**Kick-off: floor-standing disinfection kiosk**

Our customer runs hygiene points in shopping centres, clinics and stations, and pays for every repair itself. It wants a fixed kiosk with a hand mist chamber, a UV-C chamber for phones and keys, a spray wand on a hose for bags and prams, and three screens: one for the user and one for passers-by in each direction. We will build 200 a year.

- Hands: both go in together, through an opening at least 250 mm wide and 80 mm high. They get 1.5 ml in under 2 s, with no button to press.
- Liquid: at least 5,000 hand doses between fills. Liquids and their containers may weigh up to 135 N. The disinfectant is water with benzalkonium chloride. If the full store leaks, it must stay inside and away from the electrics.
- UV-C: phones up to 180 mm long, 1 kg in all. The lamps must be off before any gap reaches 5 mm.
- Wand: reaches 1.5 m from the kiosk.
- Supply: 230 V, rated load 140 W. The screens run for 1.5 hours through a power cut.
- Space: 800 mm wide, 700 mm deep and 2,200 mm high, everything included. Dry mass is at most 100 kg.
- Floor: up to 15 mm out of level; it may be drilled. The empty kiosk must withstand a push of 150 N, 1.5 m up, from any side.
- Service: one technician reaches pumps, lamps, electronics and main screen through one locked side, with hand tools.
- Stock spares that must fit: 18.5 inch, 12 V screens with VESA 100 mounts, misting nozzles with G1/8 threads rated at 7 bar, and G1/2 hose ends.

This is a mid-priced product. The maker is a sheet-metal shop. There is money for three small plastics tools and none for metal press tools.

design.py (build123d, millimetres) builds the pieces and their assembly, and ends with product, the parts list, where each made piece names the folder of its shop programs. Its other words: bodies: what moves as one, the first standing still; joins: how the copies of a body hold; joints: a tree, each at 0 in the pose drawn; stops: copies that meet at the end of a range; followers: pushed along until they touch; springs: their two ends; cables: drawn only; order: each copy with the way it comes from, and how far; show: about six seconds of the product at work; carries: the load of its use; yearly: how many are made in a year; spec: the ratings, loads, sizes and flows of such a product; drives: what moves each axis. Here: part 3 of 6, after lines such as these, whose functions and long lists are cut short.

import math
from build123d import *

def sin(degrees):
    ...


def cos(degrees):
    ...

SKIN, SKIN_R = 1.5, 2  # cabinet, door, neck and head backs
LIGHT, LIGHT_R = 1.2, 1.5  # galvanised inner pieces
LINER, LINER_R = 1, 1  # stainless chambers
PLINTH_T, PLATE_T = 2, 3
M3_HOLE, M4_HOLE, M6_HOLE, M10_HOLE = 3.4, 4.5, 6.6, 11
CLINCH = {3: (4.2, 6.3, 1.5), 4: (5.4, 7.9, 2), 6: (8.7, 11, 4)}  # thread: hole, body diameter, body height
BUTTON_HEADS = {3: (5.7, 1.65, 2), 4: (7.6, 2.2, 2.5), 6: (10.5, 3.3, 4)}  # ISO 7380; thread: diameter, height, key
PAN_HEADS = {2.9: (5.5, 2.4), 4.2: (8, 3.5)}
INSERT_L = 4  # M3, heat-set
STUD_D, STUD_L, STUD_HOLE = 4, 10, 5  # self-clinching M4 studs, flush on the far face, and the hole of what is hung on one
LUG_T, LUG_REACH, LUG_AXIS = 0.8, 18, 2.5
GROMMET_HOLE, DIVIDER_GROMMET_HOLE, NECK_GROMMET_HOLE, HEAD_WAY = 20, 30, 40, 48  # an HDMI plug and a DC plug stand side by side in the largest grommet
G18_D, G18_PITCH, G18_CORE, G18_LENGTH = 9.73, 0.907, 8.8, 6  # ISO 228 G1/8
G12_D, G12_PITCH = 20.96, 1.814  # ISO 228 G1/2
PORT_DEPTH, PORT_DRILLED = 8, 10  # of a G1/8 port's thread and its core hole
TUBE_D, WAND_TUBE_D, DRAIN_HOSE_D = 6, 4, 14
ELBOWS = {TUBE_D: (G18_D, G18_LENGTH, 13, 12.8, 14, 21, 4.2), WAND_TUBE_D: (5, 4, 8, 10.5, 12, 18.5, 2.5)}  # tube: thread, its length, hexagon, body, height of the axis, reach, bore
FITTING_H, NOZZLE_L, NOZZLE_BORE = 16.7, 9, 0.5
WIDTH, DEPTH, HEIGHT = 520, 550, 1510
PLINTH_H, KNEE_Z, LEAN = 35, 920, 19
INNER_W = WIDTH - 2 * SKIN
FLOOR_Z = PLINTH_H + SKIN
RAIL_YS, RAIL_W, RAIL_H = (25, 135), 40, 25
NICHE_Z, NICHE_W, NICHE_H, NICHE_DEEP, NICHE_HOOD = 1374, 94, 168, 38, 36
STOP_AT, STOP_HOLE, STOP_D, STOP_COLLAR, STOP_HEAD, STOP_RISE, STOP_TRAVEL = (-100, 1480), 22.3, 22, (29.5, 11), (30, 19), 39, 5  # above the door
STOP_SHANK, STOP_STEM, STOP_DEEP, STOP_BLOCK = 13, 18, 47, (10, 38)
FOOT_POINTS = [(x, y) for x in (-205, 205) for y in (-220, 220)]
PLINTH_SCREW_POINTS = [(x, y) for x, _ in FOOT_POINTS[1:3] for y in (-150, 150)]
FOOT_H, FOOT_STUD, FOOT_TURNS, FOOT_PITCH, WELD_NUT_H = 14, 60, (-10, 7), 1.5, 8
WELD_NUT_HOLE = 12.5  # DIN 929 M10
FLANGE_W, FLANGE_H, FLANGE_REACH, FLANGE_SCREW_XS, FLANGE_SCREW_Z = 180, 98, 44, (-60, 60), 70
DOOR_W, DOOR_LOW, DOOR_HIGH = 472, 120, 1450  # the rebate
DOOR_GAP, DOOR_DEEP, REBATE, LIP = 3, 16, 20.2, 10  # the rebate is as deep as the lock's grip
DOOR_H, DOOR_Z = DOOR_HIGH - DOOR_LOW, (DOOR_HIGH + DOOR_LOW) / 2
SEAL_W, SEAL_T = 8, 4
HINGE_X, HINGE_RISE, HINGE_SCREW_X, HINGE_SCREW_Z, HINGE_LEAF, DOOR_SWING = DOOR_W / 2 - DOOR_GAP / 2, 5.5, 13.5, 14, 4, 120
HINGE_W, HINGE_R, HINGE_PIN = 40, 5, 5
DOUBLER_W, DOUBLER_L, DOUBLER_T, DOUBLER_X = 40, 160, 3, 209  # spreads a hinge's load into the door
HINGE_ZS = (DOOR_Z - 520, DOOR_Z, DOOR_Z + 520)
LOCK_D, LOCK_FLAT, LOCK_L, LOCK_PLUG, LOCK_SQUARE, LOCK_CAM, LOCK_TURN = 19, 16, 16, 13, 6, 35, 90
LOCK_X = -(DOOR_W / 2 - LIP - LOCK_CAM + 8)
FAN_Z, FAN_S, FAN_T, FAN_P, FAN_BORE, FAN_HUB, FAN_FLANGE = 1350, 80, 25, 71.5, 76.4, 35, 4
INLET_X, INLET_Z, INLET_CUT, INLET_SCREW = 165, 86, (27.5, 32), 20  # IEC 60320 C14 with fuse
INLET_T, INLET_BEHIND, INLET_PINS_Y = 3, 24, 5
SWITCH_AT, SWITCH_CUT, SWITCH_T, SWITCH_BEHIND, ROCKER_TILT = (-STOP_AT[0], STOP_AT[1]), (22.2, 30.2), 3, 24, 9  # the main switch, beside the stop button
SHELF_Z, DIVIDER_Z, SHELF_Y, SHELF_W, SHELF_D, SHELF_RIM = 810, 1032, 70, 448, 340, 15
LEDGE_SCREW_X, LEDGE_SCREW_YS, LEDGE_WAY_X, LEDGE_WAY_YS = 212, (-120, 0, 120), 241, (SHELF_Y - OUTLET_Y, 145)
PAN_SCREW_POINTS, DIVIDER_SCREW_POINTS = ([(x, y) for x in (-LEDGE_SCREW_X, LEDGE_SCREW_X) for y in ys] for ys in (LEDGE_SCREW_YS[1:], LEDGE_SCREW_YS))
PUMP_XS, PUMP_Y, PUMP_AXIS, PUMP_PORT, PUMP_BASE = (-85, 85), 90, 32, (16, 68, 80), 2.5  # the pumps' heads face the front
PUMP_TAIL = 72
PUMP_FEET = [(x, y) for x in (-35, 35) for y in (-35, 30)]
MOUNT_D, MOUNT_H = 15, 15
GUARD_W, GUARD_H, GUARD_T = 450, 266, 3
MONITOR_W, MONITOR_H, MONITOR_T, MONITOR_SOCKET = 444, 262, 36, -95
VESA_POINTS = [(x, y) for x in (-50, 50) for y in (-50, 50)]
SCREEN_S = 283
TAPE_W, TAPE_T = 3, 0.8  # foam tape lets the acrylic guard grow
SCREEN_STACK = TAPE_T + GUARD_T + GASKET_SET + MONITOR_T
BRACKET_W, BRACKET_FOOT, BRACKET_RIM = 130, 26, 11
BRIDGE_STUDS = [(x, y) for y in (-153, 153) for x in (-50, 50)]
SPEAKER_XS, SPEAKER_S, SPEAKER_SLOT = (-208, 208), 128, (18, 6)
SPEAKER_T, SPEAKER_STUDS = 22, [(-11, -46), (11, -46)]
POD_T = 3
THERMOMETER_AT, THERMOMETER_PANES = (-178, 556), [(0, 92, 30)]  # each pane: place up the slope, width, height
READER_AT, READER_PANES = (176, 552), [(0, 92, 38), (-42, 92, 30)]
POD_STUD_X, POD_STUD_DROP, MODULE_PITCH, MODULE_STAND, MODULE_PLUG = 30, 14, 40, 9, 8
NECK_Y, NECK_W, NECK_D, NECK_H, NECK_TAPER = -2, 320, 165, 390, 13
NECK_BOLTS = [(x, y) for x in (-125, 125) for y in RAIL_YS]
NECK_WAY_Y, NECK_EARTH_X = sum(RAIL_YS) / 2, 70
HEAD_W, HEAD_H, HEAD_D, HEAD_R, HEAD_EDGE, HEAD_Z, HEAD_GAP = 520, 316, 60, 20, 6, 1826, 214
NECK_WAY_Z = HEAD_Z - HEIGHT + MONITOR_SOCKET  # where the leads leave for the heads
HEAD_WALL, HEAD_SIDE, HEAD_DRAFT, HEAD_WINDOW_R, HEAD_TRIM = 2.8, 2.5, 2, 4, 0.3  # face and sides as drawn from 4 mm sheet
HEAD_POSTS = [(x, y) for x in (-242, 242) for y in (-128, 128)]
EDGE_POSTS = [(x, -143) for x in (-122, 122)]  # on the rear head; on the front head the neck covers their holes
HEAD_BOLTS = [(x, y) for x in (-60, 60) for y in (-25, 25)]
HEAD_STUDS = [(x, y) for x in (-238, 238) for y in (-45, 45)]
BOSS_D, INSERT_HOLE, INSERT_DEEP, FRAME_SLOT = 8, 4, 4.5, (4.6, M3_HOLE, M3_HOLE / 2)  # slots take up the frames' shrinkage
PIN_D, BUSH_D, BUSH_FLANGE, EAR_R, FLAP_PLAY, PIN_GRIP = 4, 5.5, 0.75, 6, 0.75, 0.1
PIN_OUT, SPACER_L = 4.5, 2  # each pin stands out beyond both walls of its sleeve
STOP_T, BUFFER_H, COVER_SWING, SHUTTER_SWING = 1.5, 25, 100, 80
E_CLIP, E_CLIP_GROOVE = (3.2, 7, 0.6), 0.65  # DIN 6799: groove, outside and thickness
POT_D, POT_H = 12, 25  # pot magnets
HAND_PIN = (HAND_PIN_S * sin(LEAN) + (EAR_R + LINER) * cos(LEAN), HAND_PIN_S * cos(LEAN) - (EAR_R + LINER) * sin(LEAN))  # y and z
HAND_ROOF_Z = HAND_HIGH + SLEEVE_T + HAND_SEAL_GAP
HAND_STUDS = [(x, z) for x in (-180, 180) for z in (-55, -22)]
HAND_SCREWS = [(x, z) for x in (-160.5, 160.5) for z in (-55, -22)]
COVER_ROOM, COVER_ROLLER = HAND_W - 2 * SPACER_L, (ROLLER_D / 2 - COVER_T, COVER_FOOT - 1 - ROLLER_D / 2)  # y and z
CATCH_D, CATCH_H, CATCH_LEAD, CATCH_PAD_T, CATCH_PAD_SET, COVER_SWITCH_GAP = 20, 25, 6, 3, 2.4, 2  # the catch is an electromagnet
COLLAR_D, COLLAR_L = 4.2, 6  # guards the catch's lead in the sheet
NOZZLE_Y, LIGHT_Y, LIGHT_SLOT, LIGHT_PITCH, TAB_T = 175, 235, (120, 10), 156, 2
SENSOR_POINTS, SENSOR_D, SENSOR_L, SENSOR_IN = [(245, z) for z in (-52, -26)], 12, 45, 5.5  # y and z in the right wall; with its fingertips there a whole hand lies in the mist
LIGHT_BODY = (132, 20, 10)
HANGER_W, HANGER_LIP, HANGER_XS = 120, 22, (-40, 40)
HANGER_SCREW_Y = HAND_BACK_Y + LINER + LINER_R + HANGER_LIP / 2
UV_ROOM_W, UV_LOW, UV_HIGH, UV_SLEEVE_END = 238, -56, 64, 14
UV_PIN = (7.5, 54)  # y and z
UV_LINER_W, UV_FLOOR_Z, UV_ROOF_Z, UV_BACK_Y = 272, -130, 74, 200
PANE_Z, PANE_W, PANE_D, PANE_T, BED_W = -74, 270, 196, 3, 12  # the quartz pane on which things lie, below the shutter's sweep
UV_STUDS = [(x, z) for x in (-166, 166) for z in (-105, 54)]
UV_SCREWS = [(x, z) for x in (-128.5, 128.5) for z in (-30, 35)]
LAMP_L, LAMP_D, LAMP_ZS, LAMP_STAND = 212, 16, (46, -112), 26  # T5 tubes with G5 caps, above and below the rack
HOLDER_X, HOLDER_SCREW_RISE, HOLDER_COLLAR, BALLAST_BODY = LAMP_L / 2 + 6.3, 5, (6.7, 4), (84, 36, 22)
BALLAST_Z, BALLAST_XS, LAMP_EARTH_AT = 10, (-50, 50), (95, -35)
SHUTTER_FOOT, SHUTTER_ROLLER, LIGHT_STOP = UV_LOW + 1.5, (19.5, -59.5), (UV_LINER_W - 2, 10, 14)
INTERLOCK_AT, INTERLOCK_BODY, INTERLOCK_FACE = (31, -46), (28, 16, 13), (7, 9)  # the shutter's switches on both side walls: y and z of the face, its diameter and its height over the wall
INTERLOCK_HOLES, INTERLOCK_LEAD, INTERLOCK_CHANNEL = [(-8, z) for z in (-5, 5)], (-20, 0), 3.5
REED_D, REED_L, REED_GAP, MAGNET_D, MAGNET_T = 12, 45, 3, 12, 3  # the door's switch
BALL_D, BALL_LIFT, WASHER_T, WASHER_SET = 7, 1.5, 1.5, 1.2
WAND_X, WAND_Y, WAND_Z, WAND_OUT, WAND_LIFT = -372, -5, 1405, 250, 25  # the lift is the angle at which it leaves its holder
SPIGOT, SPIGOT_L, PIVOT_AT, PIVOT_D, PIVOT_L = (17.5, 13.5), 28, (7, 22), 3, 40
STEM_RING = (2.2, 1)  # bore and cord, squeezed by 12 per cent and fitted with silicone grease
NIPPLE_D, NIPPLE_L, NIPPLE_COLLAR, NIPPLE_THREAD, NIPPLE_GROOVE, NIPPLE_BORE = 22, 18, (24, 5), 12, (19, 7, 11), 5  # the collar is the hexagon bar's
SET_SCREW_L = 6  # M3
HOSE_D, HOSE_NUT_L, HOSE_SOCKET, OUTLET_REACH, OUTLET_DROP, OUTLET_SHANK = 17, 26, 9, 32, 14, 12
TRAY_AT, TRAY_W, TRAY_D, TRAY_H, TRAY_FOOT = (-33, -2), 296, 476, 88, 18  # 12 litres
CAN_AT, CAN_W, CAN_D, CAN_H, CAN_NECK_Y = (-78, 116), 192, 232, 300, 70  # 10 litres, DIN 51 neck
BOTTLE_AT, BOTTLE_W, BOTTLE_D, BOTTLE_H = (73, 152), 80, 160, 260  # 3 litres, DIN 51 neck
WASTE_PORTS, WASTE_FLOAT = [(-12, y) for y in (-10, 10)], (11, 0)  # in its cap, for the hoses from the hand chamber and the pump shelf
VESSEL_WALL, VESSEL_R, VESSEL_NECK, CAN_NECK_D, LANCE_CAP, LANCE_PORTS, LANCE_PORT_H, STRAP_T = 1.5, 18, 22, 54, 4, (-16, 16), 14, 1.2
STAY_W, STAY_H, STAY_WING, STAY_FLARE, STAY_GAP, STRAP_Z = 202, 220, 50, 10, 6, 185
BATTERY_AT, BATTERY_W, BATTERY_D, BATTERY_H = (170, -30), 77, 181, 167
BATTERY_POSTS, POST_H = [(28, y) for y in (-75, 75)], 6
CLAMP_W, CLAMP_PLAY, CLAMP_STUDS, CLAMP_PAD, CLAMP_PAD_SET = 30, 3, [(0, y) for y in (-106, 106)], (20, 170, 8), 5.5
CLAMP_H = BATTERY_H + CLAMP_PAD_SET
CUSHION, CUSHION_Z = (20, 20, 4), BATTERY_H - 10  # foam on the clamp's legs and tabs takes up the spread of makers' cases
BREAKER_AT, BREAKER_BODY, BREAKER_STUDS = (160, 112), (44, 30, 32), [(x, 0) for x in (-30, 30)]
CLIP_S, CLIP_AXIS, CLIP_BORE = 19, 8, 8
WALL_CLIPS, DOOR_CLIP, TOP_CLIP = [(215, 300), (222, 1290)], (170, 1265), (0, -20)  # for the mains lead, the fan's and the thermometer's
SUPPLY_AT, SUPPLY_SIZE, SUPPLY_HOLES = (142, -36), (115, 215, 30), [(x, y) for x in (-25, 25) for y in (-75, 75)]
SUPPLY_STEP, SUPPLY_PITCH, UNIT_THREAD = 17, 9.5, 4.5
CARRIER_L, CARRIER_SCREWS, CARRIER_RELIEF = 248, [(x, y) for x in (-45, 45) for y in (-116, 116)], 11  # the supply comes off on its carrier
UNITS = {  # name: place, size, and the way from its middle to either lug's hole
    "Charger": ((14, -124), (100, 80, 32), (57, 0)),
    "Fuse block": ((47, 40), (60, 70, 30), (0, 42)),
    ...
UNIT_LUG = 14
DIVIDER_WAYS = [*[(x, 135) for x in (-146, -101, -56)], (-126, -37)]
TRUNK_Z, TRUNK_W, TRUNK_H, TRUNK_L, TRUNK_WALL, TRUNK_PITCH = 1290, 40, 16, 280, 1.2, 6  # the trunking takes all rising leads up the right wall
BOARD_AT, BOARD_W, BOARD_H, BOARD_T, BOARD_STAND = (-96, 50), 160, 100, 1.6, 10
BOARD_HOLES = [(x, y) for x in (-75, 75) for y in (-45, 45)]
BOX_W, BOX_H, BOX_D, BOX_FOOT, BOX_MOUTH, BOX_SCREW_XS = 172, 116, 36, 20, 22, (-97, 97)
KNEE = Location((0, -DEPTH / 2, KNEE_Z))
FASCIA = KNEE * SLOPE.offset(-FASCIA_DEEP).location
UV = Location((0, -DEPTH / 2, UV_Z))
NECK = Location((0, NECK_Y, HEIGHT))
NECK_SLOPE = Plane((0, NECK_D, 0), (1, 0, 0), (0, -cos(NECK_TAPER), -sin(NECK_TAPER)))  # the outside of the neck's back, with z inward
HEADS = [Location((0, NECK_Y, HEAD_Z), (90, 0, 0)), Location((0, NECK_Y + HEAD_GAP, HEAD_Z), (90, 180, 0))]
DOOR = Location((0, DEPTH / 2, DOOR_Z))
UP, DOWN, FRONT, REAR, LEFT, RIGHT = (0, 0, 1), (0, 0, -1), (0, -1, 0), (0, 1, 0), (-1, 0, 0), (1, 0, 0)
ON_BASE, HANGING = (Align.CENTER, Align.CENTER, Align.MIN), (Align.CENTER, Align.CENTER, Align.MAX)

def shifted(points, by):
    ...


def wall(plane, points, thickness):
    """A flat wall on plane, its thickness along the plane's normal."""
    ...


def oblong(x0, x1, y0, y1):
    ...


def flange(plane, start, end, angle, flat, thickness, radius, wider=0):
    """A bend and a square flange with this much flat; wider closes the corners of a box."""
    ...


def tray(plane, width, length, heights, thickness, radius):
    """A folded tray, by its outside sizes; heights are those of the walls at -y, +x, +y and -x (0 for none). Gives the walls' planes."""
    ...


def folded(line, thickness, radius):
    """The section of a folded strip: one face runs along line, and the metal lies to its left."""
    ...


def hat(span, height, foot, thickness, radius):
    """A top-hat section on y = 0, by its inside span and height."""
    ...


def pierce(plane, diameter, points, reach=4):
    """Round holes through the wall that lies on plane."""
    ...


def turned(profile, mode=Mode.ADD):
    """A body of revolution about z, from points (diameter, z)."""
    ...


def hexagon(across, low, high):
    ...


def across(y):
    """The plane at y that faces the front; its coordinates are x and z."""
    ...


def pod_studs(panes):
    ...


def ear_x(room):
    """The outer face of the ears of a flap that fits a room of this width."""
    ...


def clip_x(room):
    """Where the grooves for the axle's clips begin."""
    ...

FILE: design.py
def unit_screws():
    """Where the supply's carrier and the units' lugs are screwed to the divider, all from above."""
    return shifted(CARRIER_SCREWS, SUPPLY_AT) + [(x + way * dx, y + way * dy) for (x, y), _, (dx, dy) in UNITS.values() for way in (-1, 1)]


def make_divider():  # carries the electronics, and keeps the wet section from them
    with BuildPart() as divider:
        tray(Plane.XY, SHELF_W, SHELF_D, (SHELF_RIM, 0, SHELF_RIM, 0), LIGHT, LIGHT_R)
        pierce(Plane.XY, M4_HOLE + 0.5, DIVIDER_SCREW_POINTS + [(x, HANGER_SCREW_Y - DEPTH / 2 - SHELF_Y) for x in HANGER_XS])
        pierce(Plane.XY, DIVIDER_GROMMET_HOLE, DIVIDER_WAYS)
        pierce(Plane.XY, CLINCH[4][0], unit_screws() + shifted([(x, 0) for x in BOX_SCREW_XS], BOARD_AT))
        pierce(Plane.XY, CLINCH[3][0], shifted(BOARD_HOLES, BOARD_AT))
        pierce(Plane.XY, CARRIER_RELIEF, shifted(SUPPLY_HOLES, SUPPLY_AT))
    return divider.part


def make_spill_tray():  # floor and two walls; its ends are TIG welded tight
    with BuildPart() as pan:
        tray(Plane.XY, TRAY_W, TRAY_D - 2 * LINER, (0, TRAY_H, 0, TRAY_H), LINER, LINER_R)
    return pan.part


def make_tray_end():  # its inner face is y = 0, and its foot goes over a stud of the floor
    with BuildPart() as end:
        extrude(Plane.YZ * folded([(0, TRAY_H), (0, 0), (LINER + TRAY_FOOT, 0)], LINER, LINER_R), amount=TRAY_W / 2, both=True)
        fillet(end.edges().filter_by(Axis.Z).group_by(Axis.Y)[-1], 5)
        pierce(Plane.XY, STUD_HOLE + 1, [(0, LINER + TRAY_FOOT / 2)])
    return end.part


def make_canister_stay():  # welded into the tray; its flared wings lead the canister in, which is strapped to it
    half, edge = STAY_W / 2 - LIGHT_R, LIGHT + LIGHT_R
    back = across(0)
    with BuildPart() as stay:
        wall(back, oblong(-half, half, edge, STAY_H), LIGHT)
        flange(back, (-half, edge), (half, edge), 90, 36, LIGHT, LIGHT_R)
        for way in (-1, 1):
            flange(back, *[(way * half, z) for z in (STAY_H - 70, STAY_H)[::way]], STAY_FLARE - 90, STAY_WING, LIGHT, LIGHT_R)
    return stay.part


def make_battery_clamp():  # a strap over the battery, with a tab down each side
    top, half = Plane.XY.offset(CLAMP_H), BATTERY_W / 2 - LIGHT_R + CLAMP_PLAY
    with BuildPart() as clamp:
        extrude(Plane.YZ * hat(BATTERY_D + 2 * CLAMP_PLAY, CLAMP_H, BRACKET_FOOT, LIGHT, LIGHT_R), amount=CLAMP_W / 2, both=True)
        wall(top, oblong(-half, half, -CLAMP_W / 2, CLAMP_W / 2), LIGHT)
        for way in (-1, 1):
            flange(top, (way * half, -way * CLAMP_W / 2), (way * half, way * CLAMP_W / 2), -90, 25, LIGHT, LIGHT_R)
        pierce(Plane.XY, STUD_HOLE, CLAMP_STUDS)
    return clamp.part


def make_supply_carrier():
    with BuildPart() as carrier:
        with BuildSketch():
            RectangleRounded(SUPPLY_SIZE[0], CARRIER_L, 5)
        extrude(amount=LIGHT)
        pierce(Plane.XY, M4_HOLE, SUPPLY_HOLES)
        pierce(Plane.XY, M4_HOLE + 0.5, CARRIER_SCREWS)
    return carrier.part


def make_control_box():  # the leads pass under its two short walls
    edge, top = LIGHT + LIGHT_R, Plane.XY.offset(BOX_D)
    with BuildPart() as box:
        extrude(Plane.XZ * hat(BOX_W, BOX_D, BOX_FOOT, LIGHT, LIGHT_R), amount=BOX_H / 2 - edge, both=True)
        for way in (-1, 1):
            flange(top, (way * (BOX_W / 2 - edge), way * (BOX_H / 2 - edge)), (-way * (BOX_W / 2 - edge), way * (BOX_H / 2 - edge)), -90, BOX_D - BOX_MOUTH - LIGHT_R, LIGHT, LIGHT_R)
        pierce(Plane.XY, M4_HOLE + 0.5, [(x, 0) for x in BOX_SCREW_XS])
    return box.part


def make_control_board():
    with BuildPart() as board:
        with BuildSketch():
            Rectangle(BOARD_W, BOARD_H)
            with Locations(*BOARD_HOLES):
                Circle(1.6, mode=Mode.SUBTRACT)
        extrude(amount=BOARD_T)
    return board.part


# ---------------------------------------------------------------- Bought fasteners

def make_button_screw(thread, length):
    head, height, key = BUTTON_HEADS[thread]
    with BuildPart() as screw:
        turned([(0, -length), (0.78 * thread, -length), (thread, 0.12 * thread - length), (thread, 0), (head, 0), (head, 0.15 * height), (0.9 * head, 0.4 * height), (0.45 * head, height), (0, height)])
        with BuildSketch(Plane.XY.offset(height)):
            RegularPolygon(key / 2, 6, major_radius=False)
        extrude(amount=-0.6 * height, mode=Mode.SUBTRACT)
    return screw.part


def make_countersunk_screw(thread, length):
    with BuildPart() as screw:
        turned([(0, -length), (0.8 * thread, -length), (thread, 0.1 * thread - length), (thread, -0.62 * thread), (2.24 * thread, 0), (0, 0)])
        with BuildSketch():
            RegularPolygon(BUTTON_HEADS[thread][2] / 2, 6, major_radius=False)
        extrude(amount=-0.4 * thread, mode=Mode.SUBTRACT)
    return screw.part


def make_tapping_screw(thread, length):
    head, height = PAN_HEADS[thread]
    with BuildPart() as screw:
        turned([(0, -length), (0.2 * thread, -length), (thread, 0.8 * thread - length), (thread, 0), (head, 0), (head, 0.58 * height), (0.65 * head, height), (0, height)])
    return screw.part


def make_set_screw():  # M3
    with BuildPart() as screw:
        turned([(0, -SET_SCREW_L), (2.3, -SET_SCREW_L), (3, 0.36 - SET_SCREW_L), (3, 0), (0, 0)])
        with BuildSketch():
            RegularPolygon(0.75, 6, major_radius=False)
        extrude(amount=-2.3, mode=Mode.SUBTRACT)
    return screw.part


def make_nut(thread, flats, height):
    with BuildPart() as nut:
        hexagon(flats, 0, height)
        Hole(thread / 2)
    return nut.part


def make_weld_nut():  # DIN 929: its collar centres it in the sheet
    with BuildPart() as nut:
        hexagon(17, 0, WELD_NUT_H)
        Cylinder(WELD_NUT_HOLE / 2 - 0.05, 1.15, align=HANGING)
        Hole(5)
    return nut.part


def make_e_clip():  # its mouth is toward +x
    groove, outside, thickness = E_CLIP
    with BuildPart() as clip:
        with BuildSketch():
            Circle(outside / 2)
            Circle(groove / 2, mode=Mode.SUBTRACT)
            Rectangle(outside, 0.9 * groove, align=(Align.MIN, Align.CENTER), mode=Mode.SUBTRACT)
        extrude(amount=thickness)
    return clip.part


def make_spacer():
    with BuildPart() as spacer:
        turned([(PIN_D + 0.3, 0), (9, 0), (9, SPACER_L), (PIN_D + 0.3, SPACER_L)])
    return spacer.part


def make_combi_nut():  # M4, with a captive washer
    with BuildPart() as nut:
        hexagon(7, 1, 4.2)
        Hole(2)
        turned([(M4_HOLE, 0), (10, 0), (10, 1), (M4_HOLE, 1)])
    return nut.part


def make_clinch_nut(thread):
    shank, body, height = CLINCH[thread]
    with BuildPart() as nut:
        turned([(thread, -0.9), (shank, -0.9), (shank, 0), (body, 0), (body, height), (thread, height)])
    return nut.part


def make_standoff():
    with BuildPart() as standoff:
        turned([(3, 0), (CLINCH[3][0], 0), (CLINCH[3][0], BOARD_STAND), (3, BOARD_STAND)])
    return standoff.part


def make_insert():
    with BuildPart() as insert:
        turned([(3, 0), (INSERT_HOLE, 0), (INSERT_HOLE, -INSERT_L), (3, -INSERT_L)])
    return insert.part


def make_stud():  # its flush head is z = 0
    with BuildPart() as stud:
        Cylinder(STUD_D / 2, STUD_L, align=ON_BASE)
        chamfer(stud.edges().group_by(Axis.Z)[-1], 0.45)
    return stud.part


def make_earth_lug():
    with BuildPart() as lug:
        with BuildSketch():
            Circle(4.25)
            Rectangle(9, 3.4, align=(Align.MIN, Align.CENTER))
            Circle(2.15, mode=Mode.SUBTRACT)
        extrude(amount=LUG_T)
        with BuildSketch(Plane.YZ.offset(LUG_REACH)):
            with Locations((0, LUG_AXIS)):
                Circle(2.45)
        extrude(amount=-10.5)
    return lug.part


def make_grommet(hole):  # for a panel of 1.5; it also holds in 1.2
    rim, bore = hole + 5, round(0.8 * hole - 0.6)
    with BuildPart() as grommet:
        with Locations((0, 0, 1), (0, 0, -SKIN - 1)):
            Cylinder(rim / 2, 2)
        fillet(grommet.edges().filter_by(GeomType.CIRCLE), 0.8)
        Cylinder(hole / 2, SKIN, align=HANGING)
        Hole(bore / 2)
        fillet(grommet.edges().filter_by(GeomType.CIRCLE).filter_by(lambda edge: abs(edge.radius - bore / 2) < 0.01), 0.4)
    return grommet.part


def make_spring_pin():  # ISO 8752, as it sits in its hole
    with BuildPart() as pin:
        Cylinder(PIVOT_D / 2, PIVOT_L)
        chamfer(pin.edges().filter_by(GeomType.CIRCLE), 0.3)
        Hole(PIVOT_D / 2 - 0.6)
        Box(0.36, PIVOT_D, PIVOT_L, align=(Align.CENTER, Align.MAX, Align.CENTER), mode=Mode.SUBTRACT)
    return pin.part


def make_magnet():  # the coded actuator of a safety switch
    with BuildPart() as magnet:
        Cylinder(MAGNET_D / 2, MAGNET_T, align=ON_BASE)
        chamfer(magnet.edges().filter_by(GeomType.CIRCLE), 0.2)
    return magnet.part


def make_pot_magnet():  # its M4 stud points down
    with BuildPart() as magnet:
        turned([(0, -STUD_L), (4, -STUD_L), (4, 0), (POT_D, 0), (POT_D, POT_H - 0.5), (POT_D - 1, POT_H), (0, POT_H)])
    return magnet.part


def make_guard_tape():
    with BuildPart() as tape:
        with BuildSketch():
            Rectangle(GUARD_W - 2, GUARD_H - 2)
            Rectangle(GUARD_W - 2 - 2 * TAPE_W, GUARD_H - 2 - 2 * TAPE_W, mode=Mode.SUBTRACT)
        extrude(amount=TAPE_T)
    return tape.part


def make_sensor_washer():
    with BuildPart() as washer:
        turned([(SENSOR_D, 0), (17, 0), (17, WASHER_T), (SENSOR_D, WASHER_T)])
    return washer.part


def make_cable_clip():  # the lead runs along y
    with BuildPart() as clip:
        Box(CLIP_S, CLIP_S, 3, align=ON_BASE)
        with BuildSketch(Plane.XZ):
            with Locations((0, CLIP_AXIS)):
                Circle(CLIP_BORE / 2 + 1.5)
                Circle(CLIP_BORE / 2, mode=Mode.SUBTRACT)
        extrude(amount=3, both=True)
    return clip.part

def make_trunking():  # with its lid on; the leads run along y
    with BuildPart() as trunking:
        with BuildSketch(Plane.XZ):
            with Locations((0, TRUNK_H / 2)):
                RectangleRounded(TRUNK_W, TRUNK_H, 1)
                Rectangle(TRUNK_W - 2 * TRUNK_WALL, TRUNK_H - 2 * TRUNK_WALL, mode=Mode.SUBTRACT)
        extrude(amount=TRUNK_L / 2, both=True)
    return trunking.part


def make_light_stop():  # hangs behind the shutter's top edge
    with BuildPart() as strip:
        Box(*LIGHT_STOP, align=(Align.CENTER, Align.MIN, Align.MAX))
    return strip.part


def make_battery_pad():
    with BuildPart() as pad:
        Box(*CLAMP_PAD, align=HANGING)
    return pad.part


def make_battery_cushion():
    with BuildPart() as cushion:
        Box(*CUSHION, align=ON_BASE)
    return cushion.part


def make_ball():
    with BuildPart() as ball:
        Sphere(BALL_D / 2)
    return ball.part


def make_stem_ring():
    with BuildPart() as ring:
        Torus(sum(STEM_RING) / 2, STEM_RING[1] / 2)
    return ring.part


def make_bush():
    with BuildPart() as bush:
        turned([(PIN_D + 0.06, BUSH_FLANGE), (9.5, BUSH_FLANGE), (9.5, 0), (BUSH_D, 0), (BUSH_D, BUSH_FLANGE - 3.5), (BUSH_D - 0.6, BUSH_FLANGE - 4), (PIN_D + 0.06, BUSH_FLANGE - 4)])
    return bush.part


def make_buffer():  # its M4 stud points down
    with BuildPart() as buffer:
        turned([(0, -STUD_L), (4, -STUD_L), (4, 0), (MOUNT_D, 0), (MOUNT_D, BUFFER_H), (0, BUFFER_H)])
    return buffer.part


def make_pump_mount():  # an M4 stud below, an M4 hole above
    with BuildPart() as mount:
        turned([(0, -STUD_L), (4, -STUD_L), (4, 0), (MOUNT_D, 0), (MOUNT_D, MOUNT_H), (4, MOUNT_H), (4, MOUNT_H - 4), (0, MOUNT_H - 4)])
    return mount.part


def make_foot():  # set from inside the cabinet with a hexagon key
    with BuildPart() as foot:
        turned([(0, -FOOT_H), (50, -FOOT_H), (50, 4 - FOOT_H), (20, -6), (10, -6), (10, FOOT_STUD - 1), (8, FOOT_STUD), (0, FOOT_STUD)])
        hexagon(13, -6, 0)
        with BuildSketch(Plane.XY.offset(FOOT_STUD)):
            RegularPolygon(2.5, 6, major_radius=False)
        extrude(amount=-5, mode=Mode.SUBTRACT)
    return foot.part


# ---------------------------------------------------------------- Bought door fittings

def hinge_leaf(way, knuckles):
    """A leaf on y = -HINGE_RISE that reaches out along x; knuckles are pairs (middle, length)."""
    with BuildPart() as leaf:
        with BuildSketch(across(-HINGE_RISE)):
            with Locations((way * HINGE_W / 4, 0)):
                RectangleRounded(HINGE_W / 2, HINGE_W, 2)
        extrude(amount=-HINGE_LEAF)
        Cylinder(HINGE_R + 1, HINGE_W, mode=Mode.SUBTRACT)
        for middle, length in knuckles:
            with Locations((0, 0, middle)):
                Cylinder(HINGE_R, length)
                with Locations((way * HINGE_R, HINGE_LEAF / 2 - HINGE_RISE, 0)):
                    Box(HINGE_R, HINGE_LEAF, length)
        with Locations(*[Location((way * HINGE_SCREW_X, HINGE_LEAF - HINGE_RISE, z), (-90, 0, 0)) for z in (-HINGE_SCREW_Z, HINGE_SCREW_Z)]):
            CounterSinkHole(M4_HOLE / 2, 4.48, HINGE_LEAF, 90)
    return leaf.part


def make_hinge_frame_leaf():  # with the pin and the lugs that stop the door
    length, face = HINGE_W / 4 - 0.1, HINGE_LEAF - HINGE_RISE
    lug = [Vector(x, face).rotate(Axis.Z, -DOOR_SWING) for x in (0, -HINGE_R - 7)]
    with BuildPart() as leaf:
        add(hinge_leaf(1, [(way * (HINGE_W - length) / 2, length) for way in (-1, 1)]))
        with BuildSketch(Plane.XY.offset(-HINGE_W / 2), Plane.XY.offset(HINGE_W / 2 - length)):
            Polygon((0, face), (HINGE_R + 3, face), *lug[::-1], align=None)
        extrude(amount=length)
        Cylinder(HINGE_PIN / 2, HINGE_W)
    return leaf.part


def make_hinge_door_leaf():
    with BuildPart() as leaf:
        add(hinge_leaf(-1, [(0, HINGE_W / 2)]))
        Hole(HINGE_PIN / 2 + 0.05)
    return leaf.part


def make_door_seal():
    with BuildPart() as seal:
        with BuildSketch():
            Rectangle(DOOR_W - 2 * (LIP - SEAL_W), DOOR_H - 2 * (LIP - SEAL_W))
            Rectangle(DOOR_W - 2 * LIP, DOOR_H - 2 * LIP, mode=Mode.SUBTRACT)
        extrude(amount=SEAL_T)
    return seal.part


def make_lock_barrel():
    with BuildPart() as barrel:
        Cylinder(LOCK_D / 2, LOCK_L, align=HANGING)
        Box(LOCK_D, LOCK_FLAT, 2 * LOCK_L, mode=Mode.INTERSECT)
        turned([(0, 0), (23, 0), (23, 1.5), (21, 2.5), (0, 2.5)])
        Hole(LOCK_PLUG / 2 + 0.05)
    return barrel.part


def make_lock_plug():  # its square drives the cam
    root = -LOCK_L - 0.2
    with BuildPart() as plug:
        turned([(0, root), (LOCK_PLUG, root), (LOCK_PLUG, 2.5), (0, 2.5)])
        Box(2.3, 7.8, 22, mode=Mode.SUBTRACT)
        with Locations((0, 0, root)):
            Box(LOCK_SQUARE, LOCK_SQUARE, 2, align=HANGING)
        with Locations((0, 0, root - 2)):
            Cylinder(2, 6, align=ON_BASE, mode=Mode.SUBTRACT)
    return plug.part


def make_lock_cam():
    root = -LOCK_L - 0.2
    with BuildPart() as cam:
        turned([(0, root - 2), (LOCK_FLAT, root - 2), (LOCK_FLAT, root), (0, root)])
        with BuildSketch(Plane.XZ):
            Polygon((0, root), (12, root), (12, -REBATE), (LOCK_CAM, -REBATE), (LOCK_CAM, -REBATE - 2), (10, -REBATE - 2), (10, root - 2), (0, root - 2), align=None)
        extrude(amount=LOCK_FLAT / 2, both=True)
        fillet(cam.edges().filter_by(Axis.Z).group_by(Axis.X)[-1], 3)
        with BuildSketch(Plane.YZ.offset(14)):  # ramps that draw the door onto its seal
            Polygon((3, -REBATE), (LOCK_FLAT / 2, -REBATE - 1.6), (LOCK_FLAT / 2, -REBATE), align=None)
            mirror(about=Plane.YZ)
        extrude(amount=LOCK_CAM, mode=Mode.SUBTRACT)
        Box(LOCK_SQUARE, LOCK_SQUARE, 2 * REBATE, mode=Mode.SUBTRACT)
    return cam.part


def make_fan_frame():
    with BuildPart() as frame:
        with BuildSketch(Plane.XY, Plane.XY.offset(FAN_T - FAN_FLANGE)):
            RectangleRounded(FAN_S, FAN_S, 3.5)
        extrude(amount=FAN_FLANGE)
        Cylinder(FAN_S / 2 - 0.2, FAN_T, align=ON_BASE)
        Hole(FAN_BORE / 2)
        Cylinder(FAN_HUB / 2, 3, align=ON_BASE)
        with PolarLocations(0, 2, angular_range=180):
            Box(FAN_BORE + 1, 4, 3, align=ON_BASE)
        with GridLocations(FAN_P, FAN_P, 2, 2):
            Hole(2.15)
    return frame.part


def make_fan_rotor():
    low, high = 3.4, FAN_T - 0.5
    with BuildPart() as blade:
        for radius, lean in ((FAN_HUB / 2 - 2, 48), (FAN_BORE / 2, 32)):
            with BuildSketch(Plane((radius, 0, (low + high) / 2), (0, cos(lean), sin(lean)), RIGHT)):
                Rectangle((high - low - 3) / sin(lean), 1)
        loft()
        Cylinder(FAN_BORE / 2 - 1, FAN_T, align=ON_BASE, mode=Mode.INTERSECT)
    with BuildPart() as rotor:
        turned([(0, low), (FAN_HUB, low), (FAN_HUB, high - 1), (FAN_HUB - 2, high), (0, high)])
        with PolarLocations(0, 7):
            add(blade.part)
    return rotor.part


def make_mains_inlet():  # IEC 60320 C14, with a fuse drawer under its pins
    with BuildPart() as inlet:
        with BuildSketch():
            RectangleRounded(31, 36, 2)
            SlotOverall(2 * INLET_SCREW + 10, 10)
        extrude(amount=INLET_T)
        with BuildSketch():
            RectangleRounded(INLET_CUT[0] - 0.4, INLET_CUT[1] - 0.4, 2.3)
        extrude(amount=-INLET_BEHIND)
        with BuildSketch(Plane.XY.offset(INLET_T)):
            Polygon(*shifted([(-12.3, -8.3), (12.3, -8.3), (12.3, 3.3), (7.3, 8.3), (-7.3, 8.3), (-12.3, 3.3)], (0, INLET_PINS_Y)), align=None)
        extrude(amount=-16.5, mode=Mode.SUBTRACT)
        with Locations((0, INLET_PINS_Y, INLET_T - 17)):
            with Locations((-7, -2), (7, -2), (0, 2)):
                Box(2, 4, 15.5, align=ON_BASE)
        with Locations((0, 0, INLET_T)):
            with Locations((0, -10)):
                Box(24, 8, 1, mode=Mode.SUBTRACT)
            with Locations((-INLET_SCREW, 0), (INLET_SCREW, 0)):
                CounterSinkHole(M3_HOLE / 2, 3.36, INLET_T, 90)
    return inlet.part


def make_main_switch():  # the panel's face is z = 0; a sprung arm at each end snaps in behind it
    width, length = (size - 0.2 for size in SWITCH_CUT)
    with BuildPart() as switch:
        with BuildSketch():
            RectangleRounded(length + 3, width + 3, 1.5)
        extrude(amount=SWITCH_T)
        with BuildSketch():
            RectangleRounded(length, width, 1)
        extrude(amount=-1)
        Box(length - 4, width, SWITCH_BEHIND, align=HANGING)
        with BuildSketch(Plane.XZ):
            Polygon(*shifted([(-2, -18), (-0.5, -18), (0.7, -SKIN), (-0.3, -SKIN), (-1.3, -16), (-2, -16)], (length / 2, 0)), align=None)
            mirror(about=Plane.YZ)
        extrude(amount=6, both=True)
        with Locations((0, 0, SWITCH_T)):
            Box(24, 18, 18, mode=Mode.SUBTRACT)
    return switch.part


def make_rocker():
    with BuildPart() as rocker:
        with BuildSketch(Plane.XZ):
            Polygon((-11.2, 3.6), (0, 1.8), (11.2, 3.6), (10.6, -3), (-10.6, -3), align=None)
        extrude(amount=8.8, both=True)
    return rocker.part


# ---------------------------------------------------------------- Bought electrics

def tapped(points, thread, depth):
    """Blind threads that rise from z = 0."""
    with Locations(*points):
        Cylinder(thread / 2, depth, align=ON_BASE, mode=Mode.SUBTRACT)


def make_monitor():  # its back is z = 0
    with BuildPart() as monitor:
        with BuildSketch():
            RectangleRounded(300, 230, 12)
        extrude(amount=MONITOR_T - 14)
        with BuildSketch(Plane.XY.offset(MONITOR_T)):
            RectangleRounded(MONITOR_W, MONITOR_H, 3)
        extrude(amount=-14)
        tapped(VESA_POINTS, 4, 9)  # VESA 100
    return monitor.part


def make_speaker():  # its face is z = 0
    with BuildPart() as speaker:
        with BuildSketch():
            with Locations((0, -8)):
                RectangleRounded(40, 52, 4)
        extrude(amount=-SPEAKER_T)
        with BuildSketch():
            with Locations((0, SPEAKER_STUDS[0][1] + 8)):
                RectangleRounded(40, 32, 4)
        extrude(amount=-TAB_T)
        Cylinder(15, 2, align=HANGING, mode=Mode.SUBTRACT)
        pierce(Plane.XY, STUD_HOLE, SPEAKER_STUDS)
    return speaker.part


def module_board():
    """A small board under z = 0, with its plug behind."""
    with BuildPart() as board:
        Box(MODULE_PITCH + 8, 22, BOARD_T, align=HANGING)
        Box(14, 6, MODULE_PLUG, align=HANGING)
        pierce(Plane.XY, 3.2, [(x, 0) for x in (-MODULE_PITCH / 2, MODULE_PITCH / 2)])
    return board.part


def make_thermometer():
    with BuildPart() as module:
        add(module_board())
        Cylinder(4.5, MODULE_STAND - POD_T - 0.3, align=ON_BASE)
    return module.part


def make_reader():
    with BuildPart() as module:
        add(module_board())
        Box(21, 12, MODULE_STAND - POD_T - 0.3, align=ON_BASE)
    return module.part


def make_chamber_light():  # its lens stands in the roof's slot
    with BuildPart() as light:
        with BuildSketch():
            RectangleRounded(LIGHT_PITCH + 16, 20, 3)
        extrude(amount=TAB_T)
        Box(*LIGHT_BODY, align=ON_BASE)
        with BuildSketch():
            SlotOverall(LIGHT_SLOT[0] - 1, LIGHT_SLOT[1] - 1)
        extrude(amount=-WASHER_SET - LINER - 0.5)
        pierce(Plane.XY, STUD_HOLE, [(x, 0) for x in (-LIGHT_PITCH / 2, LIGHT_PITCH / 2)])
    return light.part


def make_hand_sensor():  # M12 x 1; its flange lies in the chamber
    with BuildPart() as sensor:
        turned([(0, SENSOR_IN), (SENSOR_D, SENSOR_IN), (16, 2), (16, 0), (SENSOR_D, 0), (SENSOR_D, SENSOR_IN - SENSOR_L), (0, SENSOR_IN - SENSOR_L)])
    return sensor.part


def make_reed_switch():  # M12 x 1; its face is z = 0
    with BuildPart() as switch:
        Cylinder(REED_D / 2, REED_L, align=HANGING)
        chamfer(switch.edges().filter_by(GeomType.CIRCLE), 0.6)
    return switch.part


def make_cover_switch():  # M12 x 1; its face is z = 0
    with BuildPart() as switch:
        Cylinder(SENSOR_D / 2, SENSOR_L, align=HANGING)
        chamfer(switch.edges().filter_by(GeomType.CIRCLE), 0.4)
    return switch.part


def make_shutter_switch():  # stands on z = 0; its sensing face is x = 0, and its lead leaves from a channel across its base
    diameter, height = INTERLOCK_FACE
    with BuildPart() as switch:
        with Locations((-0.5, 0)):
            Box(*INTERLOCK_BODY, align=(Align.MAX, Align.CENTER, Align.MIN))
        with Locations(Location((0, 0, height), (0, 90, 0))):
            Cylinder(diameter / 2, 1, align=HANGING)
        with Locations(INTERLOCK_LEAD):
            Box(M4_HOLE, INTERLOCK_BODY[1], INTERLOCK_CHANNEL, align=ON_BASE, mode=Mode.SUBTRACT)
        tapped(INTERLOCK_HOLES, 3, 7)
    return switch.part


def make_cover_catch():  # its back is z = 0
    with BuildPart() as catch:
        Cylinder(CATCH_D / 2, CATCH_H, align=ON_BASE)
        chamfer(catch.edges().group_by(Axis.Z)[-1], 0.3)
        with Locations((0, CATCH_LEAD)):
            Cylinder(COLLAR_D / 2, COLLAR_L, align=HANGING)
        tapped([(0, 0)], 4, 8)
    return catch.part


def make_stop_body():  # the panel's face is z = 0
    collar, height = STOP_COLLAR
    with BuildPart() as body:
        turned([(0, -STOP_SHANK), (STOP_D, -STOP_SHANK), (STOP_D, 0), (collar, 0), (collar, height), (0, height)])
        fillet(body.edges().group_by(Axis.Z)[-1], 1.2)
        with Locations((0, 0, height)):
            Hole(STOP_STEM / 2 + 0.15, STOP_TRAVEL + 1)
    return body.part


def make_stop_head():
    head, height = STOP_HEAD
    with BuildPart() as button:
        with Locations((0, 0, STOP_RISE)):
            Cylinder(head / 2, height, align=HANGING)
            fillet(button.edges().group_by(Axis.Z)[-1], height / 2)
            Cylinder(STOP_STEM / 2, STOP_RISE - STOP_COLLAR[1] + 0.8, align=HANGING)
    return button.part


def make_stop_nut():
    with BuildPart() as nut:
        Cylinder(14.5, 6, align=ON_BASE)
        with PolarLocations(14.5, 12):
            Hole(1.45)
        Hole(STOP_D / 2)
    return nut.part


def make_stop_contacts():  # two contact blocks on a coupling; their terminals are at the back
    width, length = STOP_BLOCK
    with BuildPart() as contacts:
        with Locations((0, 0, -STOP_SHANK)):
            Box(STOP_COLLAR[0], STOP_COLLAR[0], 6, align=HANGING)
            fillet(contacts.edges().filter_by(Axis.Z), 2)
            with GridLocations(width, 1, 2, 1):
                Box(width - 0.3, length, STOP_DEEP - STOP_SHANK, align=HANGING)
    return contacts.part


def make_lamp():  # along x, with two G5 pins at each end
    with BuildPart() as lamp:
        Cylinder(LAMP_D / 2, LAMP_L, rotation=(0, 90, 0))
        with GridLocations(1, 4.75, 1, 2):
            Cylinder(1.2, LAMP_L + 14, rotation=(0, 90, 0))
    return lamp.part


def make_quartz_pane():
    with BuildPart() as pane:
        Box(PANE_W, PANE_D, PANE_T, align=ON_BASE)
        chamfer(pane.edges(), 0.3)
    return pane.part


def make_lamp_holder():  # stands on z = 0; the slot takes a G5 cap's pins
    with BuildPart() as holder:
        with BuildSketch(Plane.YZ):
            with Locations((0, LAMP_STAND)):
                Circle(9)
            Rectangle(18, LAMP_STAND, align=(Align.CENTER, Align.MIN))
            with Locations((0, LAMP_STAND + 4.4)):
                SlotOverall(16, 1.8, rotation=90, mode=Mode.SUBTRACT)
            with Locations((0, LAMP_STAND)):
                SlotOverall(7.15, 2.4, rotation=90, mode=Mode.SUBTRACT)
        extrude(amount=5.5, both=True)
        with Locations((0, -HOLDER_SCREW_RISE)):  # the collar guards the lead and keeps the holder from turning
            Cylinder(HOLDER_COLLAR[0] / 2, HOLDER_COLLAR[1], align=HANGING)
        tapped([(0, HOLDER_SCREW_RISE)], 3, 7)
    return holder.part


def make_ballast():
    with BuildPart() as ballast:
        with BuildSketch():
            RectangleRounded(BALLAST_XS[1] - BALLAST_XS[0] + 10, BALLAST_BODY[1], 4)
        extrude(amount=TAB_T)
        Box(*BALLAST_BODY, align=ON_BASE)
        pierce(Plane.XY, M3_HOLE, [(x, 0) for x in BALLAST_XS])
    return ballast.part


def make_antenna():  # on an M12 x 1 stud
    with BuildPart() as antenna:
        turned([(0, -12), (12, -12), (12, 0), (50, 0), (48, 10), (40, 13), (0, 13)])
    return antenna.part


def make_battery():
    with BuildPart() as battery:
        Box(BATTERY_W, BATTERY_D, BATTERY_H, align=ON_BASE)
        fillet(battery.edges(), 2)
        with Locations(*[(x, y, BATTERY_H) for x, y in BATTERY_POSTS]):
            Cylinder(6, POST_H, align=ON_BASE)
    return battery.part


def make_breaker():  # its terminals are in the top
    with BuildPart() as breaker:
        with BuildSketch():
            RectangleRounded(BREAKER_STUDS[1][0] - BREAKER_STUDS[0][0] + 14, BREAKER_BODY[1], 4)
        extrude(amount=TAB_T)
        Box(*BREAKER_BODY, align=ON_BASE)
        pierce(Plane.XY, STUD_HOLE, BREAKER_STUDS)
    return breaker.part


def make_power_supply():  # its terminals are at -y
    width, length, height = SUPPLY_SIZE
    with BuildPart() as supply:
        Box(width, length, height, align=ON_BASE)
        with Locations((0, -length / 2, height)):
            Box(width, 2 * SUPPLY_STEP, height - 13, align=HANGING, mode=Mode.SUBTRACT)
            with Locations((0, SUPPLY_STEP / 2, -5)):
                with GridLocations(SUPPLY_PITCH, 1, 10, 1):
                    Box(1.5, SUPPLY_STEP, height - 10, align=HANGING)
        with Locations((0, SUPPLY_STEP / 2, height)):
            with GridLocations(12, 60, 8, 3):
                Box(4, 50, 1, align=HANGING, mode=Mode.SUBTRACT)
        tapped(SUPPLY_HOLES, 4, UNIT_THREAD)
    return supply.part


def make_unit(name):
    """A cased unit with its sockets in the top, and a lug at either end."""
    _, (width, length, height), (dx, dy) = UNITS[name]
    with BuildPart() as unit:
        Box(width, length, height, align=ON_BASE)
        fillet(unit.edges().filter_by(Axis.Z), 3)
        chamfer(unit.edges().group_by(Axis.Z)[-1], 1)
        with BuildSketch():
            SlotCenterPoint((0, 0), (dx, dy), UNIT_LUG)
        extrude(amount=TAB_T)
        pierce(Plane.XY, M4_HOLE, [(dx, dy), (-dx, -dy)])
    return unit.part


# ---------------------------------------------------------------- Bought fluid parts

def make_pump():  # stands on z = 0; the motor's axis is y, the head and its pressure switch are at +y
    x, y, top = PUMP_PORT
    with BuildPart() as pump:
        with BuildSketch():
            with Locations((0, sum(y for _, y in PUMP_FEET) / 4)):
                RectangleRounded(86, 81, 6)
        extrude(amount=PUMP_BASE)
        with Locations((0, 0, PUMP_BASE)):
            Box(30, 60, 10, align=ON_BASE)
        with Locations(Location((0, 0, PUMP_AXIS), (-90, 0, 0))):
            Cylinder(27, 2 * PUMP_TAIL)
            with Locations((0, 0, y)):
                Box(60, 60, 52)
                Box(36, 36, 45, align=ON_BASE)
        with Locations((-x, y, PUMP_AXIS), (x, y, PUMP_AXIS)):
            Cylinder(6.5, top - PUMP_AXIS, align=ON_BASE)
        with Locations((-x, y, top), (x, y, top)):
            Hole(TUBE_D / 2 + 0.1, 16)
        with Locations(Location((0, 0, PUMP_AXIS), (-90, 0, 0))):
            add(armature(0.3), mode=Mode.SUBTRACT)
        pierce(Plane.XY, M4_HOLE, PUMP_FEET)
    return pump.part


def armature(play):
    with BuildPart() as rotor:
        turned([(0, -PUMP_TAIL), (5 + play, -PUMP_TAIL), (5 + play, -50 - play), (34 + play, -50 - play), (34 + play, 5 + play), (5 + play, 5 + play), (5 + play, 55 + play), (0, 55 + play)])
    return rotor.part


def make_pump_rotor():
    with BuildPart() as rotor:
        add(armature(0))
    return rotor.part


def make_elbow(tube):  # its thread points down, and the tube comes from +x
    thread, length, flats, body, height, reach, bore = ELBOWS[tube]
    with BuildPart() as elbow:
        turned([(0, -length), (thread, -length), (thread, 1), (body - 1, flats / 3), (body - 1, height), (0, height)])
        hexagon(flats, 0, flats / 3)
        with Locations(Location((-body / 2, 0, height), (0, 90, 0))):
            Cylinder(body / 2, reach + body / 2, align=ON_BASE)
        chamfer(elbow.faces().sort_by(Axis.X)[-1].edges(), 1)
        with Locations(Location((reach, 0, height), (0, 90, 0))):
            Hole(tube / 2 + 0.1, reach - 4)
            Hole(bore / 2 + 0.1, reach + 2)
        with Locations((0, 0, height)):
            Cylinder(bore / 2, height + length, align=HANGING, mode=Mode.SUBTRACT)
    return elbow.part


def make_fitting():
    with BuildPart() as fitting:
        turned([(3, -G18_LENGTH), (G18_D, -G18_LENGTH), (G18_D, FITTING_H - 2), (8, FITTING_H - 2), (8, FITTING_H), (WAND_TUBE_D + 0.2, FITTING_H), (WAND_TUBE_D + 0.2, 2), (3, 2)])
        with BuildSketch():
            RegularPolygon(6.5, 6, major_radius=False)
            Circle(3, mode=Mode.SUBTRACT)
        extrude(amount=5)
    return fitting.part


def make_nozzle():  # G1/8, pointing down; it sprays upward
    with BuildPart() as nozzle:
        turned([(0, -G18_LENGTH), (G18_D, -G18_LENGTH), (G18_D, 5), (6, NOZZLE_L), (0, NOZZLE_L)])
        hexagon(13, 0, 5)
        turned([(0, -G18_LENGTH), (4, -G18_LENGTH), (4, NOZZLE_L - 2.5), (NOZZLE_BORE, NOZZLE_L - 1), (NOZZLE_BORE, NOZZLE_L), (0, NOZZLE_L)], Mode.SUBTRACT)
    return nozzle.part


def make_hose_nut():  # the conical G1/2 end of the hose; the hose leaves downward
    with BuildPart() as nut:
        turned([(G12_D, 0), (25, 0), (25, -10), (HOSE_D + 2, -HOSE_NUT_L), (NIPPLE_BORE, -HOSE_NUT_L), (NIPPLE_BORE, -HOSE_SOCKET), (G12_D, -HOSE_SOCKET)])
    return nut.part


def make_wall_outlet():  # the wall is z = 0; G1/2 through it, G1/8 behind, and a G1/2 spout toward -y
    with BuildPart() as outlet:
        turned([(0, -OUTLET_SHANK), (G12_D, -OUTLET_SHANK), (G12_D, 0), (40, 0), (40, 3), (36, 5), (24, 5), (24, OUTLET_REACH + 11), (20, OUTLET_REACH + 13), (0, OUTLET_REACH + 13)])
        with Locations(Location((0, -OUTLET_DROP - NIPPLE_THREAD, OUTLET_REACH), (90, 0, 0))):
            Cylinder(G12_D / 2, OUTLET_DROP + NIPPLE_THREAD, align=HANGING)
            Hole(NIPPLE_BORE / 2, OUTLET_DROP + NIPPLE_THREAD)
        turned([(0, -OUTLET_SHANK), (G18_D, -OUTLET_SHANK), (G18_D, PORT_DEPTH - OUTLET_SHANK), (7, PORT_DEPTH - OUTLET_SHANK), (7, OUTLET_REACH + 4), (0, OUTLET_REACH + 4)], Mode.SUBTRACT)
    return outlet.part


def vessel(width, depth, height, neck_y, neck):
    """A blown bottle with its neck on top."""
    with BuildPart() as bottle:
        Box(width, depth, height, align=ON_BASE)
        fillet(bottle.edges(), VESSEL_R)
        with Locations((0, neck_y, height - 5)):
            Cylinder(neck / 2, VESSEL_NECK + 5, align=ON_BASE)
        with BuildPart(Location((0, 0, VESSEL_WALL)), mode=Mode.SUBTRACT) as room:
            Box(width - 2 * VESSEL_WALL, depth - 2 * VESSEL_WALL, height - 2 * VESSEL_WALL, align=ON_BASE)
            fillet(room.edges(), VESSEL_R - VESSEL_WALL)
        with Locations((0, neck_y, height + VESSEL_NECK)):
            Hole(neck / 2 - 4, VESSEL_NECK + 8)
    return bottle.part


def make_canister():  # DIN 51 neck
    with BuildPart() as canister:
        add(vessel(CAN_W, CAN_D, CAN_H, CAN_NECK_Y, CAN_NECK_D))
        with BuildSketch(Plane.YZ):  # handle
            with Locations((-35, CAN_H)):
                RectangleRounded(116, 76, 16)
                RectangleRounded(92, 52, 10, mode=Mode.SUBTRACT)
                Rectangle(120, 50, align=(Align.CENTER, Align.MAX), mode=Mode.SUBTRACT)
        extrude(amount=12, both=True)
    return canister.part


def make_waste_bottle():  # DIN 51 neck
    with BuildPart() as bottle:
        add(vessel(BOTTLE_W, BOTTLE_D, BOTTLE_H, 0, CAN_NECK_D))
    return bottle.part


def make_waste_cap():  # sits on the bottle's neck, which is z = 0, with two sockets for the drain hoses and a float on a stem
    with BuildPart() as cap:
        turned([(0, 0), (CAN_NECK_D, 0), (CAN_NECK_D, -16), (CAN_NECK_D + 8, -16), (CAN_NECK_D + 8, LANCE_CAP), (0, LANCE_CAP)])
        with Locations(*[(*port, LANCE_CAP) for port in WASTE_PORTS]):
            Cylinder(DRAIN_HOSE_D / 2 + 2, LANCE_PORT_H, align=ON_BASE)
            with Locations((0, 0, LANCE_PORT_H)):
                Hole(DRAIN_HOSE_D / 2 + 0.1, LANCE_PORT_H)
                Hole(5)
        with Locations(WASTE_FLOAT):
            Cylinder(4, 85, align=HANGING)
            with Locations((0, 0, -60)):
                Cylinder(10, 20, align=HANGING)
    return cap.part


def make_lance():  # its cap sits on the canister's neck, which is z = 0; float and strainer are at its foot
    foot = 8 - CAN_H - VESSEL_NECK
    with BuildPart() as lance:
        turned([(0, foot), (30, foot), (30, foot + 18), (16, foot + 22), (16, foot + 30), (26, foot + 30), (26, foot + 50), (16, foot + 50), (16, 0), (CAN_NECK_D, 0), (CAN_NECK_D, -16),
                (CAN_NECK_D + 8, -16), (CAN_NECK_D + 8, LANCE_CAP), (0, LANCE_CAP)])
        with Locations(*[(x, 0, LANCE_CAP) for x in LANCE_PORTS]):
            Cylinder(6, LANCE_PORT_H, align=ON_BASE)
            with Locations((0, 0, LANCE_PORT_H)):
                Hole(TUBE_D / 2 + 0.1, LANCE_PORT_H)
    return lance.part


def make_strap():  # round the canister and its stay's wings; the stay's face is y = 0
    root, rear = STAY_W / 2 + LIGHT + 0.3, STAY_GAP + CAN_D
    tip = (root + (STAY_WING + LIGHT + LIGHT_R) * sin(STAY_FLARE), LIGHT_R + STAY_WING * cos(STAY_FLARE))
    side = [(root - 0.4, -LIGHT), tip, (CAN_W / 2 - 1.2, rear)]
    with BuildPart() as strap:
        with BuildSketch(mode=Mode.PRIVATE) as loop:
            Polygon(*side, *[(-x, y) for x, y in side[::-1]], align=None)
            fillet(loop.vertices().group_by(Axis.Y)[-1], VESSEL_R)
            fillet(loop.vertices().filter_by(lambda v: v.Y < CAN_D / 2), LIGHT + LIGHT_R)
        with BuildSketch():
            offset(loop.sketch, STRAP_T)
            add(loop.sketch, mode=Mode.SUBTRACT)
        extrude(amount=12.5, both=True)
        with Locations((0, rear + STRAP_T, 0)):  # cam buckle
            Box(36, 8, 31, align=(Align.CENTER, Align.MIN, Align.CENTER))
    return strap.part


# ---------------------------------------------------------------- Places

def facing(way, point, base=Location(), x=None):
    """A place in base whose z runs this way."""
    return base * Plane(origin=point, x_dir=x, z_dir=way).location


def on(base, points, z=0, flip=False):
    """Places on the plane z of base, upright or turned over."""
    return [base * Location((x, y, z), (0, 180 * flip, 0)) for x, y in points]


def raised(places, rise, flip=False):
    return [place * Location((0, 0, rise), (0, 180 * flip, 0)) for place in places]


# Faces that carry fastenings
FLOOR = Location((0, 0, FLOOR_Z))
TOP = Location((0, 0, HEIGHT))
BACK = Location((0, DEPTH / 2, 0), (90, 0, 0))  # the outside of the back wall, with z into the cabinet
FRONT_WALL, UV_WALL = (datum * across(SKIN).location for datum in (KNEE, UV))  # the inside of the front wall, with z out of the cabinet
BEHIND_FASCIA = FASCIA * Location((0, 0, -SKIN))
HAND_ROOF = KNEE * Location((0, 0, HAND_ROOF_Z))
UV_ROOF = UV * Location((0, 0, UV_ROOF_Z))
UV_BACK = UV * across(UV_BACK_Y).location
SHELVES = [Location((0, SHELF_Y, z)) for z in (SHELF_Z, DIVIDER_Z)]
NICHE = facing(LEFT, (-WIDTH / 2 + NICHE_DEEP, WAND_Y, NICHE_Z), x=FRONT)

# Cabinet, plinth and door
RAILS = on(TOP, [(0, y) for y in RAIL_YS], -SKIN, True)
LEDGES = [shelf * Location((way * INNER_W / 2, 0, 0), (0, 0, 90 - 90 * way)) for way in (-1, 1) for shelf in SHELVES]
LEDGE_NUTS = on(SHELVES[0], PAN_SCREW_POINTS, -SKIN, True) + on(SHELVES[1], DIVIDER_SCREW_POINTS, -SKIN, True)
LEDGE_GROMMETS = [place for ledge in LEDGES for place in on(ledge, [(LEDGE_WAY_X - INNER_W / 2, y) for y in LEDGE_WAY_YS])]
FEET = on(Location(), FOOT_POINTS, FOOT_H)
PLINTH_NUTS = on(Location(), PLINTH_SCREW_POINTS, PLINTH_H - PLINTH_T, True)
FLANGE_NUTS = on(BACK, [(x, FLANGE_SCREW_Z) for x in FLANGE_SCREW_XS], SKIN)
STOP = facing(REAR, (STOP_AT[0], DEPTH / 2, STOP_AT[1]), x=UP)
CHEEKS = [NICHE * facing((way, 0, 0), (way * (NICHE_W / 2 - SKIN), 0, 0), x=(0, way, 0)) for way in (-1, 1)]
HINGES = [Location((HINGE_X, DEPTH / 2 + HINGE_RISE, z)) for z in HINGE_ZS]
JAMB_HOLES, DOOR_HOLES = (on(BACK, [(HINGE_X + way * HINGE_SCREW_X, z + up) for z in HINGE_ZS for up in (-HINGE_SCREW_Z, HINGE_SCREW_Z)]) for way in (1, -1))
DOUBLERS = on(BACK, [(DOUBLER_X, z) for z in HINGE_ZS], SKIN)
CLIPS = [*[facing(LEFT, (INNER_W / 2, y, z), x=FRONT) for y, z in WALL_CLIPS], BACK * Location((*DOOR_CLIP, SKIN)), facing(DOWN, (*TOP_CLIP, -SKIN), TOP, REAR)]
TRUNKING = facing(LEFT, (INNER_W / 2, NECK_WAY_Y, TRUNK_Z), x=FRONT)
LOCK = facing(REAR, (LOCK_X, 0, 0), DOOR, LEFT)
FAN = BACK * Location((0, FAN_Z, SKIN))
FAN_HOLES = on(FAN, [(x * FAN_P / 2, y * FAN_P / 2) for x in (-1, 1) for y in (-1, 1)])
INLET = facing(REAR, (INLET_X, DEPTH / 2, INLET_Z), x=LEFT)
INLET_HOLES = on(INLET, [(-INLET_SCREW, 0), (INLET_SCREW, 0)])
MAIN_SWITCH = facing(REAR, (SWITCH_AT[0], DEPTH / 2, SWITCH_AT[1]), x=UP)
ROCKER = MAIN_SWITCH * Location((0, 0, SWITCH_T - 1), (0, -ROCKER_TILT, 0))

# Screens: each place is the back of a window
SCREENS = [BEHIND_FASCIA * Location((0, SCREEN_S, 0)), *raised(HEADS, HEAD_D - HEAD_WALL)]
VESA_SCREWS = [place for screen in SCREENS for place in on(screen, VESA_POINTS, -SCREEN_STACK - LIGHT, True)]
NECK_NUTS = on(TOP, NECK_BOLTS, PLATE_T)
NECK_GROMMETS = [TOP * Location((0, NECK_WAY_Y, 0)), NECK * NECK_SLOPE.location * Location((0, NECK_WAY_Z / cos(NECK_TAPER), SKIN))]
HEAD_NUTS = [place for head in HEADS for place in on(head, HEAD_BOLTS, -SKIN, True)]
POSTS = [place for head in HEADS for place in on(head, HEAD_POSTS, SKIN)] + on(HEADS[1], EDGE_POSTS, SKIN)
BRACKET_STUDS = [place for head in HEADS for place in on(head, HEAD_STUDS, SKIN)]
SPEAKERS = on(BEHIND_FASCIA, [(x, SPEAKER_S) for x in SPEAKER_XS])
PODS = on(BEHIND_FASCIA, [THERMOMETER_AT, READER_AT])

MODULE_SCREWS = [place for pod in PODS for place in on(pod, [(-MODULE_PITCH / 2, 0), (MODULE_PITCH / 2, 0)], -MODULE_STAND - BOARD_T, True)]
SCREEN_STUDS = on(SCREENS[0], BRIDGE_STUDS, flip=True)
SOUND_STUDS = [place for speaker in SPEAKERS for place in on(speaker, SPEAKER_STUDS, flip=True)]
POD_STUDS = on(PODS[0], pod_studs(THERMOMETER_PANES), flip=True) + on(PODS[1], pod_studs(READER_PANES), flip=True)

# Chambers: the hand chamber's pieces come first
CHAMBER_STUDS = on(FRONT_WALL, HAND_STUDS, flip=True) + on(UV_WALL, UV_STUDS, flip=True)
FRAME_SCREWS = on(FRONT_WALL, HAND_SCREWS, flip=True) + on(UV_WALL, UV_SCREWS, flip=True)
FLAPS = [KNEE * Location((0, *HAND_PIN)), UV * Location((0, *UV_PIN))]
BUSHES = [facing((way, 0, 0), (way * ear_x(room), 0, 0), flap) for flap, room in zip(FLAPS, (COVER_ROOM, UV_ROOM_W)) for way in (-1, 1)]
ROLLERS = [datum * Location((0, *point)) * Plane.YZ.location for datum, point in ((KNEE, COVER_ROLLER), (UV, SHUTTER_ROLLER))]
AXLE_CLIPS = [facing((0, 0, way), (0, 0, way * clip_x(room)), place, REAR) for place, room in zip(ROLLERS, (COVER_ROOM, UV_ROOM_W)) for way in (-1, 1)]
